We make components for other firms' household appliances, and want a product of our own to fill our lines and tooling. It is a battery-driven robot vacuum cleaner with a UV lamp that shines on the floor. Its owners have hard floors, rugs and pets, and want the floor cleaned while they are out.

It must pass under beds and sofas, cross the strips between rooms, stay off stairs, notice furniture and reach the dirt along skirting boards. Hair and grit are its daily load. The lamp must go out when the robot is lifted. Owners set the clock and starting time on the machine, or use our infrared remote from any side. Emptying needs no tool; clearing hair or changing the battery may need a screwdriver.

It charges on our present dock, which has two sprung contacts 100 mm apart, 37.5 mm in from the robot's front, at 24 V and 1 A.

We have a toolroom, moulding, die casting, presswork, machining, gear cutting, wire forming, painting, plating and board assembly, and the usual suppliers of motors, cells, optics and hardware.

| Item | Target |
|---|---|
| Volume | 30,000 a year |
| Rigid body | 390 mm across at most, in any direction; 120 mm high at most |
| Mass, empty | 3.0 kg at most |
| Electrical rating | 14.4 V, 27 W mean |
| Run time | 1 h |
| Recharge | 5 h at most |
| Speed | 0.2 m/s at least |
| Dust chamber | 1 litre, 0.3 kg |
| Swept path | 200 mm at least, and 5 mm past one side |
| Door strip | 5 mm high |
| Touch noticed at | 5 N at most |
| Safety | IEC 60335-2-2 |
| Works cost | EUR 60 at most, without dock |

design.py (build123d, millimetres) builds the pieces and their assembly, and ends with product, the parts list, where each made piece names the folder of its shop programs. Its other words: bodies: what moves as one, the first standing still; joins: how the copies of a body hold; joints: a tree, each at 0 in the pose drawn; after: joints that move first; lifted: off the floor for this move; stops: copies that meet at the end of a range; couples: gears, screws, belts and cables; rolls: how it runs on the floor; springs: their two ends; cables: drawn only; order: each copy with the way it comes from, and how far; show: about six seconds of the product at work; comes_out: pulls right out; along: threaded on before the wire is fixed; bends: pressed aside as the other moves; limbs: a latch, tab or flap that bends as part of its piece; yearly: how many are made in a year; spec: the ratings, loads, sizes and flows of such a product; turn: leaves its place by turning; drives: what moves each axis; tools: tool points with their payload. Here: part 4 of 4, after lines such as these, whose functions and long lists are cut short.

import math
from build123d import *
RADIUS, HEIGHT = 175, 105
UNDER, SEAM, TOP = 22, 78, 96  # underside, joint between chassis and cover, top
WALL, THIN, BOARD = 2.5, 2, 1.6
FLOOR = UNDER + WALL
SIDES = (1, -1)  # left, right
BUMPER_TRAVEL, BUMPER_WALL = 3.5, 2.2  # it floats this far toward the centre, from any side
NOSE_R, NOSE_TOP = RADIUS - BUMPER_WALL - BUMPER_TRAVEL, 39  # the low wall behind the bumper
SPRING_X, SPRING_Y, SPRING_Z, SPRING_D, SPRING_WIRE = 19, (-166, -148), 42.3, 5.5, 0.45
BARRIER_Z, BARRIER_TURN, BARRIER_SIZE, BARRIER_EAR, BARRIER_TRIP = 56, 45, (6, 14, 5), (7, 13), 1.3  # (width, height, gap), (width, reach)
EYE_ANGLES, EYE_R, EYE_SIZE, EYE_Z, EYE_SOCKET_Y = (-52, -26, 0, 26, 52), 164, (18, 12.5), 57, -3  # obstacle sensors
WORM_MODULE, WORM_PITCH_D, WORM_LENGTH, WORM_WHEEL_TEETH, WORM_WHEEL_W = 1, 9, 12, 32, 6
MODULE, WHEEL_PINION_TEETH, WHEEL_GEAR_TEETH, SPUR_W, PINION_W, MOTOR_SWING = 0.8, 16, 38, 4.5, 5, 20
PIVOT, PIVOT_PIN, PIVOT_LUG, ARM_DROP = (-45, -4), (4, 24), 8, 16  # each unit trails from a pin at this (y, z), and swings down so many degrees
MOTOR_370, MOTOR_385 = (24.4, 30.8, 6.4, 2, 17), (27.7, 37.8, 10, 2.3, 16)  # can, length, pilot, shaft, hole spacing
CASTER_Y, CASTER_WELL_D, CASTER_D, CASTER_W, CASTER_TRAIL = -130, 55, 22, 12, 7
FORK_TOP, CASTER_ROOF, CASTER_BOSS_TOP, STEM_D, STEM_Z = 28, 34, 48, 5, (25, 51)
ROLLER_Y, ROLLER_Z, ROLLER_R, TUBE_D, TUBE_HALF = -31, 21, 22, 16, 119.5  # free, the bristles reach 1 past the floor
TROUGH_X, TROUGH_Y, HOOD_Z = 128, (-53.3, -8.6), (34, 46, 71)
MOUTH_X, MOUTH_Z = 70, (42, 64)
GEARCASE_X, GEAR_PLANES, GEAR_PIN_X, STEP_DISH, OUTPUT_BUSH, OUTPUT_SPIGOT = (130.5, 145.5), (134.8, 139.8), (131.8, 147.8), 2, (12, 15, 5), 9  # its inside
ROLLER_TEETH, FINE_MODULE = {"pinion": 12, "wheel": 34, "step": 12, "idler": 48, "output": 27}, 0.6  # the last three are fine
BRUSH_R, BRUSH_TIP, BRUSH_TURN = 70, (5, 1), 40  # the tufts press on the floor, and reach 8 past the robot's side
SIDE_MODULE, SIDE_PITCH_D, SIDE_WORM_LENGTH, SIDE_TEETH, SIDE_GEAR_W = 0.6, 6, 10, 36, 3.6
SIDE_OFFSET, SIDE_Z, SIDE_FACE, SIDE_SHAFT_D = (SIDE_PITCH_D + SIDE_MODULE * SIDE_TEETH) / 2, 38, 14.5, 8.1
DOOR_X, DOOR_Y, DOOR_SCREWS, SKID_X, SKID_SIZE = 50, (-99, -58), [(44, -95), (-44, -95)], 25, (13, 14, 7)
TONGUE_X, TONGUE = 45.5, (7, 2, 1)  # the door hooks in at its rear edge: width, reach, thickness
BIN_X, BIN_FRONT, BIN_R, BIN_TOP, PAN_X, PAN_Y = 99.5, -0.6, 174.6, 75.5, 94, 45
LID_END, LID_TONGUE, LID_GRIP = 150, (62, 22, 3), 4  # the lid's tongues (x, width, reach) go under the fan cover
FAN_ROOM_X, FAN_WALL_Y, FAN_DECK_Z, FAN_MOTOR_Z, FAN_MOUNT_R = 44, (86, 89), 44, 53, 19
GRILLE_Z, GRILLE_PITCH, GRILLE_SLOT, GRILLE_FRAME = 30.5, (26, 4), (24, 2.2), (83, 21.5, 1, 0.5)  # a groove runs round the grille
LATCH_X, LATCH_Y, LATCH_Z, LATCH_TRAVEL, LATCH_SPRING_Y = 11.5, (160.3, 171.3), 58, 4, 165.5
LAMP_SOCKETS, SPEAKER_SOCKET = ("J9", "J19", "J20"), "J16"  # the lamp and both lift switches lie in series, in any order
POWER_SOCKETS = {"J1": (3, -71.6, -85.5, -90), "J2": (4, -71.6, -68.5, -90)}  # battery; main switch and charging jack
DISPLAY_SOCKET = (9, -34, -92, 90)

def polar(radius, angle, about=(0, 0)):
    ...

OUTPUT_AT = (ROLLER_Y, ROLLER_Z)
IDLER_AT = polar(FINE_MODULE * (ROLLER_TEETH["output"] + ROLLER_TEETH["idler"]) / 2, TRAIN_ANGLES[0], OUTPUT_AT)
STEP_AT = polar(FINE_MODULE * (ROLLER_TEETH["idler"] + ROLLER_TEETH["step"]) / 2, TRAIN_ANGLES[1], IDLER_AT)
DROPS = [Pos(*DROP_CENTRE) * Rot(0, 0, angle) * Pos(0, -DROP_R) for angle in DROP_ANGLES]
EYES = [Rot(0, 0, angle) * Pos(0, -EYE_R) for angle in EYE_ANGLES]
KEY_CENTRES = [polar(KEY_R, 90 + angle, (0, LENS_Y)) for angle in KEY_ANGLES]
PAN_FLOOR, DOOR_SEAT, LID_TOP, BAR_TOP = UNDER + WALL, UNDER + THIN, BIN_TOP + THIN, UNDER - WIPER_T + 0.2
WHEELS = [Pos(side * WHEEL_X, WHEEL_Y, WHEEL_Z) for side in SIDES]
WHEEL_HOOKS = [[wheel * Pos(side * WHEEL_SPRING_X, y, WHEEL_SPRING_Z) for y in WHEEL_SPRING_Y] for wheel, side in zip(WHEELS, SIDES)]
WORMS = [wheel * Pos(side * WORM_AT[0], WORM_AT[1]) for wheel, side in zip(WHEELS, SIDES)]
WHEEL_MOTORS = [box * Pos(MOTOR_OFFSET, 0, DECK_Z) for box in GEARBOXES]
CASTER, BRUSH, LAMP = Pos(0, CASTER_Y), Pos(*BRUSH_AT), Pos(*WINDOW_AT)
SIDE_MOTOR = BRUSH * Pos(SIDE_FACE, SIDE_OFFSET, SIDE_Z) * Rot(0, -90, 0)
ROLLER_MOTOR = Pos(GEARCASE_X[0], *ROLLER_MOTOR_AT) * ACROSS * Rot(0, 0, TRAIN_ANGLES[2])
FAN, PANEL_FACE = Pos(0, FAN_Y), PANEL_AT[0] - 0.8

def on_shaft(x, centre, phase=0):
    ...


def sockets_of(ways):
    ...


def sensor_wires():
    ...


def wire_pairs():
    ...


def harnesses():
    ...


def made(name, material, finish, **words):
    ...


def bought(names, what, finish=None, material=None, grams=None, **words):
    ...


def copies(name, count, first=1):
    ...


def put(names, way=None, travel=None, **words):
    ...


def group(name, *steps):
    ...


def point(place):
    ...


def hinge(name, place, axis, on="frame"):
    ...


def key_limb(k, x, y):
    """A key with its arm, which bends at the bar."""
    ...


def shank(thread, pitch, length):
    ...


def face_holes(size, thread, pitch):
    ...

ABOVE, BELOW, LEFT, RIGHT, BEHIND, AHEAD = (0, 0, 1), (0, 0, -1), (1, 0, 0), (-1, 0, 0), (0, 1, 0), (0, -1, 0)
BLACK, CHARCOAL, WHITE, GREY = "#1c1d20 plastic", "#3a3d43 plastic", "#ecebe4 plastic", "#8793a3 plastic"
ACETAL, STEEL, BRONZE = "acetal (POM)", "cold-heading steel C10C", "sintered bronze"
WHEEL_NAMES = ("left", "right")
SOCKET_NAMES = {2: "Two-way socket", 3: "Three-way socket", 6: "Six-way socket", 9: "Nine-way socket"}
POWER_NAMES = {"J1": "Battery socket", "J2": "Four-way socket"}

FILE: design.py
SOCKET_COPIES = [*(name for ways, piece in SOCKET_NAMES.items() for name in copies(piece, len(sockets_of(ways)))), *(f"{piece}-1" for piece in POWER_NAMES.values()),
                 *copies("Lamp circuit socket", len(LAMP_SOCKETS)), "Speaker socket-1"]
WHEEL_MOTOR, SIDE_DRIVE = "DC motor 370 with knurled shaft, 12 V 3 W, 5300 rpm", "DC motor 370 with long double-ended shaft and short knurl, 12 V 2 W, 5400 rpm"
ROLLER_DRIVE, FAN_MOTOR = "DC motor 385 with knurled shaft, 14.4 V 7 W, 7400 rpm", "brushless fan motor with driver and knurled shaft, 14.4 V 14 W, 13000 rpm"
DOOR_SWING, LID_SWING = 12, 6
BUMPER_SWING, BUMPER_SWING_Y = 0.4, -300  # halfway in, either end gives this much further about a point ahead


def arm(k):
    """What swings with one wheel, and doesn't turn."""
    hand = WHEEL_NAMES[k - 1].capitalize()
    single = ("Pivot pin", "Inner bush", "Outer bush", "Lower bush", "Upper bush", "Wheel motor", "Encoder board", "Gear lid", "Clear cap")
    return [f"{hand} wheel cradle-1", f"{hand} wheel case-1", *(f"{piece}-{k}" for piece in single),
            *copies("Wheel motor screw", 2, 2 * k - 1), *copies("Lid screw", 2, 2 * k - 1), *copies("Case screw", 3, 3 * k - 2)]


def wheel_unit(k):
    """The steps that build one wheel unit aside, and hang it in the chassis."""
    side, name, hand = SIDES[k - 1], WHEEL_NAMES[k - 1], WHEEL_NAMES[k - 1].capitalize()
    outward, inward = (side, 0, 0), (-side, 0, 0)
    return [
        group(f"{name} wheel set", put(f"Wheel hub-{k}"), put(f"Tyre-{k}", in_place="poured"), put(f"Wheel axle-{k}", inward, 45),
              put(f"Inner bush-{k}", inward, 12), put(f"Outer bush-{k}", outward, 20), put(f"Worm wheel-{k}", outward, 15)),
        group(f"{name} worm set", put(f"Worm shaft-{k}"), put(f"Wheel worm-{k}", BELOW, 20)),
        group(f"{name} motor set", put([f"Wheel motor-{k}", f"Wheel rotor-{k}"]), put(f"Encoder board-{k}", BELOW, 10), put(f"Encoder magnet-{k}", BELOW, 10)),
        group(f"{name} lid set", put(f"Gear lid-{k}"), put(f"Clear cap-{k}", BELOW, 10)),
        group(f"{name} case set", put(f"{hand} wheel case-1"), put(f"Upper bush-{k}", BELOW, 45), put(f"@{name} motor set", BELOW, 50),
              put(copies("Wheel motor screw", 2, 2 * k - 1), ABOVE, 20), put(f"Wheel pinion-{k}", ABOVE, 15)),
        group(f"{name} wheel unit", put(f"{hand} wheel cradle-1"), put(f"Pivot pin-{k}", inward, 30), put(f"Lower bush-{k}", ABOVE, 15), put(f"@{name} wheel set", ABOVE, 40),
              put(f"@{name} worm set", ABOVE, 30, lead=round(math.pi * WORM_MODULE, 4), at=point(WORMS[k - 1])), put(f"@{name} case set", ABOVE, 60),
              put(copies("Case screw", 3, 3 * k - 2), BELOW, 30), put(f"Wheel gear-{k}", ABOVE, 15), put(f"@{name} lid set", ABOVE, 15), put(copies("Lid screw", 2, 2 * k - 1), ABOVE, 15)),
        put(f"@{name} wheel unit", ABOVE, 90),
        group(f"{name} pivot cap", put(f"Pivot cap-{k}"), put(f"Lift switch-{k}", ABOVE, 10)),
        put(f"@{name} pivot cap", path=[[0, 0, 2.2], [0, -2, 0], [0, 0, 60]]), put(f"Pivot screw-{k}", ABOVE, 60),
    ]


product = {
    "name": "Robot vacuum cleaner with UV lamp",
    "yearly": 30000,
    "pieces": {
        **made("Chassis", "ABS", CHARCOAL), **made("Top cover", "ABS", BLACK), **made("Bumper", "ABS", BLACK), **made("Bumper band", "PC", "#6e1620 plastic"),
        **made("Display lens", "acrylic", "clear"), **made("Infrared dome", "PC", "#2a0c10 plastic"), **made("Cone mirror", "ABS", "chrome"), **made("Keypad", "ABS", CHARCOAL),
        **made("Channel cover", "ABS", BLACK), **made("Switch panel", "ABS", BLACK), **made("Battery door", "ABS", CHARCOAL), **made("Battery pad", "foam", "black foam"),
        **made("Charging plate", "brass C260", "nickel", set=True), **made("Drop lens", "PC", "clear"),
        **made("Bumper spring", "stainless steel 304", "stainless steel"), **made("Latch spring", "stainless steel 304", "stainless steel"),
        **made("Wheel spring", "stainless steel 304", "stainless steel"), **made("Pivot cap", "ABS", BLACK),
        **made("Main board", "FR4", "green"), **made("Display board", "FR4", "green"), **made("Drop board", "FR4", "green"), **made("Obstacle board", "FR4", "green"),
        **made("Lamp holder", "PC V0", BLACK), **made("Lamp mount", "silicone", "white rubber"), **made("Reflector", "aluminium 1050-H14", "aluminium"),
        **made("Left wheel case", "ABS", BLACK), **made("Right wheel case", "ABS", BLACK), **made("Left wheel cradle", "ABS", CHARCOAL), **made("Right wheel cradle", "ABS", CHARCOAL),
        **made("Gear lid", "ABS", BLACK), **made("Clear cap", "PC", "clear"), **made("Wheel hub", "ABS", "#d5dbe0 plastic"), **made("Tyre", "TPE", "#6d7880 rubber"),
        **made("Wheel axle", STEEL, "zinc steel"), **made("Worm shaft", STEEL, "zinc steel"), **made("Axle pin", STEEL, "zinc steel"),
        **made("Wheel worm", "brass C360", "brass"), **made("Worm wheel", ACETAL, WHITE), **made("Wheel gear", ACETAL, WHITE), **made("Wheel pinion", "PA6", WHITE),
        **made("Caster fork", "PA6", CHARCOAL), **made("Caster wheel", ACETAL, CHARCOAL), **made("Caster stem", STEEL, "zinc steel"),
        **made("Brush hood", "ABS", BLACK), **made("Roller tube", "ABS", BLACK), **made("Drive plug", "ABS", BLACK), **made("Idle plug", "ABS", BLACK),
        **made("Felt washer", "felt", "grey felt"), **made("End block", "ABS", BLACK), **made("Roller gearcase", "ABS", CHARCOAL), **made("Gearcase cover", "PA6", CHARCOAL),
        **made("Roller pinion", "PA6", WHITE), **made("Step gear", ACETAL, WHITE), **made("Idler gear", "PA6", WHITE), **made("Output gear", ACETAL, WHITE),
        **made("Wiper", "silicone", "#4a5058 rubber"), **made("Wiper bar", "ABS", CHARCOAL),
        **made("Side gearbox", "PA6", BLACK), **made("Side gearbox lid", "PA6", BLACK), **made("Motor strap", "ABS", BLACK), **made("Strap pad", "rubber", "black rubber"),
        **made("Side worm", "brass C360", "brass"), **made("Side gear", ACETAL, WHITE), **made("Side brush hub", "PA6", CHARCOAL),
        **made("Bin", "ABS", GREY), **made("Bin lid", "ABS", GREY), **made("Fan cover", "ABS", GREY), **made("Fan deck", "ABS", BLACK), **made("Bin latch", ACETAL, BLACK),
        **made("Impeller", "ABS", WHITE), **made("Impeller shroud", "ABS", WHITE), **made("Filter frame", "ABS", WHITE),
        **made("Mouth gasket", "foam", "black foam"), **made("Filter seal", "foam", "black foam"),
        **made("Contact stud", "brass C260", "nickel"), **made("Fan contact", "phosphor bronze", "nickel", flexible=True),

        **bought("Strap screw, Hood screw, Gearcase foot screw, Case screw, Pivot screw, Channel screw, Main board screw, Cover screw, Door screw, Deck screw, Fan cover screw", "TAPPING 2.9x9.5"),
        **bought("Drop screw, Barrier screw, Lamp screw, Inverter screw, Lid screw, Display screw, Contact screw, Fan motor screw", "TAPPING 2.2x6.5"),
        **bought("Side gearbox screw, Side brush screw, Gearcase screw, Wiper screw", "TAPPING 2.2x9.5"),
        **bought("Block screw", "ISO7045 M3x6"), **bought("Block insert", "INSERT M3x5"), **bought("Pivot pin", "ISO2338 4x24"),
        **bought("Wheel motor screw", "pan head screw M3x5 with locking patch, cross recess", "zinc steel", "steel", threads=shank(3, 0.5, 5)),
        **bought("Roller motor screw", "pan head screw M2.5x5 with locking patch, cross recess", "zinc steel", "steel", threads=shank(2.5, 0.45, 5)),
        **bought("Gear pin", "ISO2338 3x16"), **bought("Thrust washer", "NYLON M5"), **bought("Caster clip", "DIN6799 4"),
        **bought("Inner bush, Outer bush", "flanged sintered bronze bush 6x9x4", "bronze", BRONZE), **bought("Lower bush, Upper bush", "flanged sintered bronze bush 3x5x3", "bronze", BRONZE),
        **bought("Roller bush", "flanged sintered bronze bush 3x5x6", "bronze", BRONZE), **bought("Output bush", "sintered bronze bush 12x15x5", "bronze", BRONZE),
        **bought("Wheel motor", WHEEL_MOTOR, "zinc steel", "steel", 36, threads=face_holes(MOTOR_370, 3, 0.5)), **bought("Wheel rotor", WHEEL_MOTOR, "steel", "steel", 16),
        **bought("Side motor", SIDE_DRIVE, "zinc steel", "steel", 36), **bought("Side rotor", SIDE_DRIVE, "steel", "steel", 16),
        **bought("Roller motor", ROLLER_DRIVE, "zinc steel", "steel", 52, threads=face_holes(MOTOR_385, 2.5, 0.45)), **bought("Roller rotor", ROLLER_DRIVE, "steel", "steel", 26),
        **bought("Fan motor", FAN_MOTOR, "zinc steel", "steel", 32), **bought("Fan rotor", FAN_MOTOR, "steel", "steel", 16),
        **bought("Encoder board", "two-channel Hall encoder for 370 motors, 3.3 V, with socket", "#1f7a3a plastic", "FR4", 3), **bought("Encoder magnet", "encoder magnet ring 12x2x3, 12 poles", "#2b2b2b plastic", "ferrite", 1.5),
        **bought("Battery", "lithium-ion battery pack 14.4 V 2500 mAh, four 18650 cells with protection board and thermistor", BLACK, "ABS", 205),
        **bought("UV lamp", "cold-cathode UV-C lamp 254 nm 2 W, U-tube with ceramic base", "#cfe6ff plastic", "glass", 5), **bought("Quartz window", "quartz glass 41x26x3", "clear", "glass"),
        **bought("Inverter", "potted cold-cathode lamp inverter 14.4 V 2 W", BLACK, "ABS", 14), **bought("Speaker", "loudspeaker 20 mm, 32 ohm 0.5 W", "steel", "steel", 3),
        **bought("Light barrier", "slotted photo-interrupter sensor with mounting ear, 5 mm gap, 3.3 V, three wires", BLACK, "PC", 1.2), **bought("LCD", "LCD module 46x32 with HT1621 driver and backlight, 3.3 V", "#20303a plastic", "glass", 12),
        **bought("Lift switch", "microswitch Omron D2F-L with hinge lever, 30 V 2 A", BLACK, "PA6", 0.5),
        **bought("Main switch", "snap-in rocker switch KCD11, 6 A", BLACK, "PA6", 2), **bought("Charging jack", "JACK 5.5x2.1"),
        **bought("Jack nut", "panel nut M8x1", "nickel", "brass", threads=[{"male": False, "d": 8, "pitch": 1, "from": [0, 0, 0], "to": [0, 0, 2]}]),
        **{piece: {"bought": f"JST XH {ways}-way header with plug, 3 A", "finish": WHITE, "material": "PA6"} for ways, piece in [*SOCKET_NAMES.items(), (DISPLAY_SOCKET[0], "Display socket")]},
        **{piece: {"bought": f"JST VH {POWER_SOCKETS[name][0]}-way side-entry header with plug, 10 A", "finish": WHITE, "material": "PA6"} for name, piece in POWER_NAMES.items()},
        **bought("Lamp circuit socket", "JST PH 2-way header with plug, 2 A", WHITE, "PA6"), **bought("Speaker socket", "JST ZH 2-way header with plug, 1 A", WHITE, "PA6"),
        **bought("Drop socket, Obstacle socket", "JST PH 3-way header with plug, 2 A", WHITE, "PA6"), **bought("Battery plug", "3-way wire-to-wire connector, keyed and latched, 10 A", WHITE, "PA6"),
        **bought("Bristle strip", f"spiral strip brush for a {TUBE_D} mm core, nylon bristles trimmed to radius {ROLLER_R}", "#26282c plastic", "PA6", flexible=True),
        **bought("Side tuft", "nylon bristle tuft in a 2.5 mm ferrule, set 22 degrees down", "#4c5057 plastic", "PA6", flexible=True),
        **bought("Filter", "pleated HEPA filter pack 84x47x8", WHITE, "paper", 5),
    },
    "bodies": {
        "frame": ["Chassis-1"],
        **{f"{name} arm": arm(k) for k, name in enumerate(WHEEL_NAMES, 1)},
        **{f"{name} wheel": [f"{piece}-{k}" for piece in ("Wheel hub", "Tyre", "Wheel axle", "Worm wheel")] for k, name in enumerate(WHEEL_NAMES, 1)},
        **{f"{name} worm": [f"{piece}-{k}" for piece in ("Worm shaft", "Wheel worm", "Wheel gear")] for k, name in enumerate(WHEEL_NAMES, 1)},
        **{f"{name} rotor": [f"{piece}-{k}" for piece in ("Wheel rotor", "Wheel pinion", "Encoder magnet")] for k, name in enumerate(WHEEL_NAMES, 1)},
        "caster": ["Caster fork-1", "Caster stem-1", "Axle pin-1", "Caster clip-1", "Thrust washer-1"],
        "caster wheel": ["Caster wheel-1"],
        # The output gear stays in its case, and turns the drive plug by a hexagon with 3 degrees of play each way
        "roller": ["Roller tube-1", *copies("Bristle strip", 2), "Drive plug-1", "Idle plug-1", "Axle pin-2", "Felt washer-1", "Output gear-1"],
        "idler": ["Idler gear-1"],
        "step gear": ["Step gear-1"],
        "roller rotor": ["Roller rotor-1", "Roller pinion-1"],
        "side brush": ["Side gear-1", "Side brush hub-1", *copies("Side tuft", 4), "Side brush screw-1"],
        "side rotor": ["Side rotor-1", "Side worm-1"],
        "bumper": ["Bumper-1", "Bumper band-1", *copies("Obstacle board", 5), *copies("Obstacle socket", 5)],
        # With the bin out, its lid unsnaps by the tab and the filter pulls up out of its channel
        "bin": ["Bin-1", "Bin lid-1", "Mouth gasket-1", "Filter frame-1", "Filter-1", "Filter seal-1", "Fan deck-1", *copies("Deck screw", 4), "Fan motor-1", *copies("Fan motor screw", 3),
                "Fan cover-1", *copies("Contact stud", 2), *copies("Fan cover screw", 2), "Latch spring-1"],
        "fan": ["Fan rotor-1", "Impeller-1", "Impeller shroud-1"],
        "latch": ["Bin latch-1"],
    },
    "joins": [
        *[[name, "Chassis-1", "stake"] for name in copies("Charging plate", 2)],
        ["Caster stem-1", "Caster fork-1", "press"], ["Axle pin-1", "Caster fork-1", "press"], ["Caster clip-1", "Caster stem-1", "snap"],
        ["Speaker-1", "Chassis-1", "glue"], ["Quartz window-1", "Chassis-1", "glue"], ["Reflector-1", "Lamp holder-1", "glue"], ["UV lamp-1", "Lamp mount-1", "press"],
        ["Side worm-1", "Side rotor-1", "press"], *[["Side brush hub-1", name, "overmould"] for name in copies("Side tuft", 4)], ["Strap pad-1", "Motor strap-1", "glue"],
        ["Roller pinion-1", "Roller rotor-1", "press"], ["Output bush-1", "Roller gearcase-1", "press"], *[[name, "Roller gearcase-1", "press"] for name in copies("Gear pin", 2)],
        *[[name, "Roller tube-1", "glue"] for name in (*copies("Bristle strip", 2), "Drive plug-1", "Idle plug-1")],
        ["Axle pin-2", "Idle plug-1", "press"], ["Roller bush-1", "End block-1", "press"], *[[name, "Chassis-1", "press"] for name in copies("Block insert", 2)],  # the inserts go in hot
        *[join for k, hand in ((1, "Left"), (2, "Right")) for join in (
            [f"Tyre-{k}", f"Wheel hub-{k}", "overmould"], [f"Wheel hub-{k}", f"Wheel axle-{k}", "press"], [f"Worm wheel-{k}", f"Wheel axle-{k}", "press"],
            [f"Wheel worm-{k}", f"Worm shaft-{k}", "press"], [f"Wheel gear-{k}", f"Worm shaft-{k}", "press"],
            [f"Wheel pinion-{k}", f"Wheel rotor-{k}", "press"], [f"Encoder magnet-{k}", f"Wheel rotor-{k}", "press"], [f"Encoder board-{k}", f"Wheel motor-{k}", "solder"],
            [f"Lower bush-{k}", f"{hand} wheel cradle-1", "press"], [f"Upper bush-{k}", f"{hand} wheel case-1", "press"], [f"Clear cap-{k}", f"Gear lid-{k}", "glue"],
            [f"Pivot pin-{k}", f"{hand} wheel cradle-1", "press"], [f"Lift switch-{k}", f"Pivot cap-{k}", "press"])],
        ["Main switch-1", "Switch panel-1", "snap"],
        ["Bumper band-1", "Bumper-1", "glue"], *[[name, "Bumper band-1", "glue"] for name in copies("Obstacle board", 5)],
        # Sockets and LCD are soldered by pins through their boards, and each plug is drawn as one with its socket
        *[[f"{piece} socket-{k}", f"{piece} board-{k}", "solder"] for piece, places in (("Drop", DROPS), ("Obstacle", EYES)) for k in range(1, len(places) + 1)],
        *[[name, "Main board-1", "solder"] for name in SOCKET_COPIES], ["LCD-1", "Display board-1", "solder"], ["Display socket-1", "Display board-1", "solder"],
        ["Display lens-1", "Top cover-1", "glue"], ["Infrared dome-1", "Top cover-1", "glue"], ["Cone mirror-1", "Infrared dome-1", "glue"], ["Keypad-1", "Top cover-1", "glue"], ["Battery pad-1", "Chassis-1", "glue"],
        ["Bin lid-1", "Bin-1", "snap"], ["Mouth gasket-1", "Bin-1", "glue"], ["Filter-1", "Filter frame-1", "glue"], ["Filter seal-1", "Filter frame-1", "glue"],
        ["Impeller-1", "Fan rotor-1", "press"], ["Impeller shroud-1", "Impeller-1", "weld"],  # by ultrasound
        *[[name, "Fan cover-1", "press"] for name in copies("Contact stud", 2)],  # with their leads already soldered on
    ],
    "joints": [
        *[joint for name, wheel, worm_place, motor in zip(WHEEL_NAMES, WHEELS, WORMS, WHEEL_MOTORS) for joint in (
            {**hinge(f"{name} arm", wheel * Pos(0, *PIVOT), RIGHT), "range": [0, ARM_DROP], "lifted": True},
            hinge(f"{name} wheel", wheel, LEFT, f"{name} arm"), hinge(f"{name} worm", worm_place, ABOVE, f"{name} arm"), hinge(f"{name} rotor", motor, ABOVE, f"{name} arm"))],
        hinge("caster", CASTER * Pos(0, 0, CASTER_ROOF + 7), ABOVE),
        hinge("caster wheel", on_shaft(0, (CASTER_Y + CASTER_TRAIL, CASTER_D / 2)), LEFT, "caster"),
        hinge("roller", on_shaft(0, OUTPUT_AT), LEFT), hinge("idler", on_shaft(GEAR_PLANES[1], IDLER_AT), LEFT),
        hinge("step gear", on_shaft(GEAR_PLANES[1], STEP_AT), LEFT), hinge("roller rotor", ROLLER_MOTOR, LEFT),
        hinge("side brush", BRUSH * Pos(0, 0, SIDE_Z), ABOVE), hinge("side rotor", SIDE_MOTOR, RIGHT),
        {"name": "bumper", "type": "turn-slide", "on": "frame", "moves": "bumper", "at": [0, BUMPER_SWING_Y, NOSE_TOP], "axis": list(BEHIND), "about": list(ABOVE),
         "range": {"slide": [0, BUMPER_TRAVEL], "turn": [-BUMPER_SWING, BUMPER_SWING]}, "after": {"bumper.slide": BUMPER_TRAVEL / 2}},
        {"name": "bin", "type": "slide", "on": "frame", "moves": "bin", "at": [0, PAN_Y, FLOOR], "axis": list(BEHIND), "range": [0, 185], "comes_out": True, "after": {"latch": LATCH_TRAVEL}},
        {"name": "latch", "type": "slide", "on": "bin", "moves": "latch", "at": [0, LATCH_SPRING_Y, LATCH_Z], "axis": list(BELOW), "range": [0, LATCH_TRAVEL]},
        hinge("fan", FAN * Pos(0, 0, FAN_MOTOR_Z), ABOVE, "bin"),
    ],
    "stops": [
        *[stop for name in WHEEL_NAMES for stop in (
            {"joint": f"{name} arm", "at": 0, "between": [f"{name.capitalize()} wheel case-1", "Channel cover-1"]},
            {"joint": f"{name} arm", "at": ARM_DROP, "between": [f"{name.capitalize()} wheel cradle-1", "Chassis-1"]})],
        *[{"joint": "bumper.slide", "at": end, "between": ["Bumper-1", "Chassis-1"]} for end in (0, BUMPER_TRAVEL)],
        {"joint": "bin", "at": 0, "between": ["Bin-1", "Chassis-1"]},
        {"joint": "latch", "at": 0, "between": ["Bin latch-1", "Fan cover-1"]}, {"joint": "latch", "at": LATCH_TRAVEL, "between": ["Bin latch-1", "Bin-1"]},
    ],
    "couples": [
        *[couple for k, name in enumerate(WHEEL_NAMES, 1) for couple in (
            {"follows": f"{name} worm", "drive": f"{name} wheel", "ratio": WORM_WHEEL_TEETH, "between": [f"Wheel worm-{k}", f"Worm wheel-{k}"]},
            {"follows": f"{name} rotor", "drive": f"{name} worm", "ratio": -WHEEL_GEAR_TEETH / WHEEL_PINION_TEETH, "between": [f"Wheel pinion-{k}", f"Wheel gear-{k}"]})],
        {"follows": "idler", "drive": "roller", "ratio": -ROLLER_TEETH["output"] / ROLLER_TEETH["idler"], "between": ["Idler gear-1", "Output gear-1"]},
        {"follows": "step gear", "drive": "idler", "ratio": -ROLLER_TEETH["idler"] / ROLLER_TEETH["step"], "between": ["Step gear-1", "Idler gear-1"]},
        {"follows": "roller rotor", "drive": "step gear", "ratio": -ROLLER_TEETH["wheel"] / ROLLER_TEETH["pinion"], "between": ["Roller pinion-1", "Step gear-1"]},
        {"follows": "side rotor", "drive": "side brush", "ratio": -SIDE_TEETH, "between": ["Side worm-1", "Side gear-1"]},
    ],
    "drives": [
        *[{"joint": f"{name} wheel", "by": [f"Wheel motor-{k}", f"Wheel rotor-{k}"], "rated": 0.12, "peak": 0.5, "speed": 420} for k, name in enumerate(WHEEL_NAMES, 1)],
        {"joint": "roller", "by": ["Roller motor-1", "Roller rotor-1"], "rated": 0.045, "peak": 0.19, "speed": 6950},
        {"joint": "side brush", "by": ["Side motor-1", "Side rotor-1"], "rated": 0.03, "peak": 0.12, "speed": 900},
        {"joint": "fan", "by": ["Fan motor-1", "Fan rotor-1"], "rated": 0.007, "peak": 0.02, "speed": 78000},
    ],
    "tools": [{"on": "Bin-1", "at": [0, PAN_Y, sum(MOUTH_Z) / 2], "payload_kg": 0.3}],
    "rolls": {"along": list(AHEAD), "wheels": [["left wheel", "Tyre-1"], ["right wheel", "Tyre-2"], ["caster wheel", "Caster wheel-1"]]},
    "springs": [
        *[{"copy": f"Bumper spring-{k}", "from": ["bumper", [side * SPRING_X, SPRING_Y[0], SPRING_Z]], "to": ["frame", [side * SPRING_X, SPRING_Y[1], SPRING_Z]]} for k, side in enumerate(SIDES, 1)],
        *[{"copy": f"Wheel spring-{k}", "from": [f"{name} arm", point(hooks[0])], "to": ["frame", point(hooks[1])]} for k, (name, hooks) in enumerate(zip(WHEEL_NAMES, WHEEL_HOOKS), 1)],
        {"copy": "Latch spring-1", "from": ["bin", [0, LATCH_SPRING_Y, FAN_DECK_Z + THIN]], "to": ["latch", [0, LATCH_SPRING_Y, LATCH_Z]]},
    ],
    "limbs": [key_limb(k, x, y) for k, (x, y) in enumerate(KEY_CENTRES, 1)],
    "bends": [*([f"Fan contact-{k}", other] for k in (1, 2) for other in (f"Contact stud-{k}", "Fan cover-1", "Bin lid-1")),
              *([tuft, strip] for tuft in copies("Side tuft", 4) for strip in copies("Bristle strip", 2))],
    # Rails: 14.4 V from the pack (J1; 1.9 A mean, 7 A with every motor blocked; 5 A fuse, 10 A plugs), through the main switch (J2), which cuts every drive;
    # 24 V 1 A from the jack (J2) or the charging plates (J3), from which a CN3765 charges the pack at 0.6 A to 16.8 V by itself, with the switch on or off;
    # 3.3 V 0.3 A for logic and sensors, stepped down from either of the two.
    # Wheel motors (0.12 A running, limited to 1.3 A): a DRV8871 bridge each; motor and encoder share a harness of six wires (J4, J5).
    # Roller (0.5 A, 0.7 A at its rating, J6), side brush (0.15 A, J7), fan (0.8 A, J8, through the sprung contacts and the bin's studs),
    # lamp inverter (0.15 A, J9) and speaker (J16): a low-side MOSFET each. The 12 V motors are pulsed down from the rail.
    # Both brush motors have a shunt that shows a jam, and the side brush a resettable fuse too.
    # The lamp's supply runs through both lift switches (J19, J20): it is dead as soon as either wheel hangs, whatever the controller does.
    # The controller reads the same line, and stops the drives when it stays dead longer than a sill explains.
    # Four drop sensors (J10 to J13) and five obstacle sensors (J14, J17, J18): three wires each, plugged at both ends; their diodes are pulsed, and daylight is
    # read between the pulses and taken off. Two bumper light barriers: three wires each (J12, J13).
    # Display, keys and infrared receiver: nine wires (J15), long enough to lift the top cover and unplug them.
    # Motors (XH), lamp circuit (PH) and speaker (ZH) have plugs of three series, so that a lead fits no neighbour's socket where it would do harm.
    # There are no brakes: the worms and the shorted motors hold the wheels.
    # The wires of each lead are twisted or sleeved together, and glued down beside a solder joint
    "cables": [*harnesses(), *wire_pairs(), *sensor_wires()],
    "order": [
        put("Chassis-1"),
        put([*copies("Charging plate", 2), *copies("Block insert", 2)], BELOW, 15),
        group("caster", put("Caster fork-1"), put("Caster wheel-1", BELOW, 30), put("Axle pin-1", LEFT, 40), put("Caster stem-1", ABOVE, 15), put("Thrust washer-1", ABOVE, 25)),
        put("@caster", BELOW, 40), put("Caster clip-1", path=[[-8, 0, 0], [0, 0, 40]]),
        put([*copies("Drop lens", 8), "Speaker-1", "Quartz window-1", "Inverter-1"], ABOVE, 70),
        *[step for k in range(1, len(DROPS) + 1) for step in (
            group(f"drop sensor {k}", put(f"Drop board-{k}"), put(f"Drop socket-{k}", ABOVE, 10)), put(f"@drop sensor {k}", ABOVE, 70))],
        group("lamp", put("UV lamp-1"), put("Lamp mount-1", RIGHT, 15)),
        group("lamp unit", put("Lamp holder-1"), put("Reflector-1", BELOW, 20), put("@lamp", BELOW, 20)),
        put("@lamp unit", ABOVE, 70),
        put([*copies("Drop screw", 8), *copies("Lamp screw", 2), *copies("Inverter screw", 2)], ABOVE, 60),
        put("Side gearbox-1", ABOVE, 60),
        group("side motor", put(["Side motor-1", "Side rotor-1"]), put("Side worm-1", RIGHT, 15)),
        group("strap", put("Motor strap-1"), put("Strap pad-1", BELOW, 20)),
        put("Side gear-1", ABOVE, 70), put("@side motor", ABOVE, 70), put("Side gearbox lid-1", ABOVE, 60), put("@strap", ABOVE, 60),
        put([*copies("Side gearbox screw", 2), *copies("Strap screw", 2)], ABOVE, 60),
        *wheel_unit(1), *wheel_unit(2),
        put("Brush hood-1", ABOVE, 60), put(copies("Hood screw", 4), ABOVE, 60),
        group("roller drive", put("Roller gearcase-1"), put(["Output bush-1", *copies("Gear pin", 2)], LEFT, 25), put(["Roller motor-1", "Roller rotor-1"], RIGHT, 20),
              put(copies("Roller motor screw", 2), LEFT, 25), put(["Roller pinion-1", "Output gear-1"], LEFT, 25), put("Step gear-1", LEFT, 25), put("Idler gear-1", LEFT, 25),
              put("Gearcase cover-1", LEFT, 15), put(copies("Gearcase screw", 3), LEFT, 20)),
        put("@roller drive", ABOVE, 90), put(copies("Gearcase foot screw", 2), ABOVE, 60),
        put("Channel cover-1", ABOVE, 60), put(copies("Channel screw", 4), ABOVE, 60), put(copies("Wheel spring", 2), ABOVE, 30),
        group("panel", put("Switch panel-1"), put(["Main switch-1", "Charging jack-1"], RIGHT, 35), put("Jack nut-1", LEFT, 20)),
        put("@panel", ABOVE, 65),
        *[group(f"obstacle sensor {k}", put(f"Obstacle board-{k}"), put(f"Obstacle socket-{k}", point(Rot(0, 0, angle) * Pos(*BEHIND)), 10)) for k, angle in enumerate(EYE_ANGLES, 1)],
        group("band", put("Bumper band-1"), *(put(f"@obstacle sensor {k}", ABOVE, 20) for k in range(1, len(EYES) + 1))),
        group("bumper", put("Bumper-1"), put("@band", AHEAD, 150), put(copies("Bumper spring", 2), BEHIND, 20)),
        # Both springs are held squeezed while the bumper is lowered
        put("@bumper", ABOVE, 70),
        *[put(f"Light barrier-{k}", path=[[0, 0, 0.5], point(Rot(0, 0, side * BARRIER_TURN) * Pos(0, 3)), [0, 0, 50]]) for k, side in enumerate(SIDES, 1)],
        put(copies("Barrier screw", 2), ABOVE, 60),
        group("main board", put("Main board-1"), put(SOCKET_COPIES, ABOVE, 15)),
        put("@main board", ABOVE, 40), put(copies("Main board screw", 4), ABOVE, 30),
        group("impeller", put("Impeller-1"), put("Impeller shroud-1", ABOVE, 10)),
        group("fan", put("Fan deck-1"), put(["Fan motor-1", "Fan rotor-1"], ABOVE, 60), put(copies("Fan motor screw", 3), ABOVE, 35), put("@impeller", BELOW, 25)),
        group("fan cover", put("Fan cover-1"), put(copies("Contact stud", 2), ABOVE, 12)),
        group("filter", put("Filter frame-1"), put("Filter-1", AHEAD, 25), put("Filter seal-1", BEHIND, 15)),
        group("bin", put("Bin-1"), put("Mouth gasket-1", AHEAD, 10), put("@fan", ABOVE, 60), put(copies("Deck screw", 4), ABOVE, 45), put("Latch spring-1", ABOVE, 35), put("Bin latch-1", ABOVE, 30),
              put("@fan cover", ABOVE, 15), put(copies("Fan cover screw", 2), ABOVE, 20), put("@filter", ABOVE, 60),
              put("Bin lid-1", turn={"at": [0, LID_END, LID_TOP], "axis": list(RIGHT), "angle": LID_SWING}, path=[point(Rot(-LID_SWING, 0, 0) * Pos(0, -4)), [0, 0, 20]])),
        put("@bin", BEHIND, 190),
        group("display", put("Display board-1"), put("LCD-1", ABOVE, 10), put("Display socket-1", BELOW, 15)),
        group("dome", put("Infrared dome-1"), put("Cone mirror-1", BELOW, 15)),
        group("top", put("Top cover-1"), put("Display lens-1", ABOVE, 10), put("@dome", BELOW, 35), put(["Keypad-1", *copies("Fan contact", 2)], BELOW, 35), put("@display", BELOW, 25),
              put([*copies("Display screw", 4), *copies("Contact screw", 2)], BELOW, 25)),
        put("@top", ABOVE, 40), put(copies("Cover screw", 5), BELOW, 75),
        put(["Battery pad-1", "Battery plug-1"], BELOW, 55), put("Battery-1", BELOW, 55),
        put("Battery door-1", turn={"at": [0, DOOR_Y[1], DOOR_SEAT - TONGUE[2]], "axis": list(LEFT), "angle": DOOR_SWING}, path=[point(Rot(DOOR_SWING, 0, 0) * Pos(0, -3)), [0, 0, -20]]),
        put(copies("Door screw", 2), BELOW, 20),
        group("end block", put("End block-1"), put("Roller bush-1", LEFT, 12)),
        group("roller", put("Roller tube-1"), put(copies("Bristle strip", 2), LEFT, 245), put("Drive plug-1", LEFT, 15), put("Idle plug-1", RIGHT, 15),
              put("Axle pin-2", RIGHT, 15), put("Felt washer-1", RIGHT, 15), put("@end block", RIGHT, 15)),
        put("@roller", path=[[-5.8, 0, 0], [0, 0, -50]]), put(copies("Block screw", 2), BELOW, 20),
        put("Wiper-1", path=[[0, 0, -30]]), put("Wiper bar-1", BELOW, 30), put(copies("Wiper screw", 5), BELOW, 30),
        # The tufts are laid in the hub's mould and it is injected round them
        group("side brush", put("Side brush hub-1"), *(put(f"Side tuft-{k + 1}", (*polar(1, BRUSH_TURN + 90 * k), 0), 12) for k in range(4))),
        put("@side brush", BELOW, 30), put("Side brush screw-1", BELOW, 30),
    ],
    "show": [
        {"move": {"roll": 220, "roller": 1440, "side brush": 720, "fan": 3600}, "light": True, "seconds": 2, "steady": True},
        {"move": {"bumper.slide": BUMPER_TRAVEL, "roller": 1620, "side brush": 810, "fan": 4050}, "seconds": 0.4},
        {"move": {"bumper.slide": 0, "caster": 180, "roll": 100, "roller": 2340, "side brush": 1170, "fan": 5850}, "seconds": 1.2},
        {"move": {"latch": LATCH_TRAVEL}, "seconds": 0.4},
        {"move": {"bin": 120}, "seconds": 1},
        {"move": {"bin": 0}, "seconds": 0.8},
        {"move": {"latch": 0}, "seconds": 0.3},
    ],
    "spec": {
        "size": [2 * RADIUS, 2 * RADIUS, HEIGHT],
        "grams": 2700,
        "volts": 14.4, "watts": 27, "run_hours": 1,
        "flows": [{"of": "air", "in": [0, TROUGH_Y[0] + 1, UNDER + 2], "out": [0, BIN_R - 1.5, GRILLE_Z + GRILLE_PITCH[1]]}],
    },
}
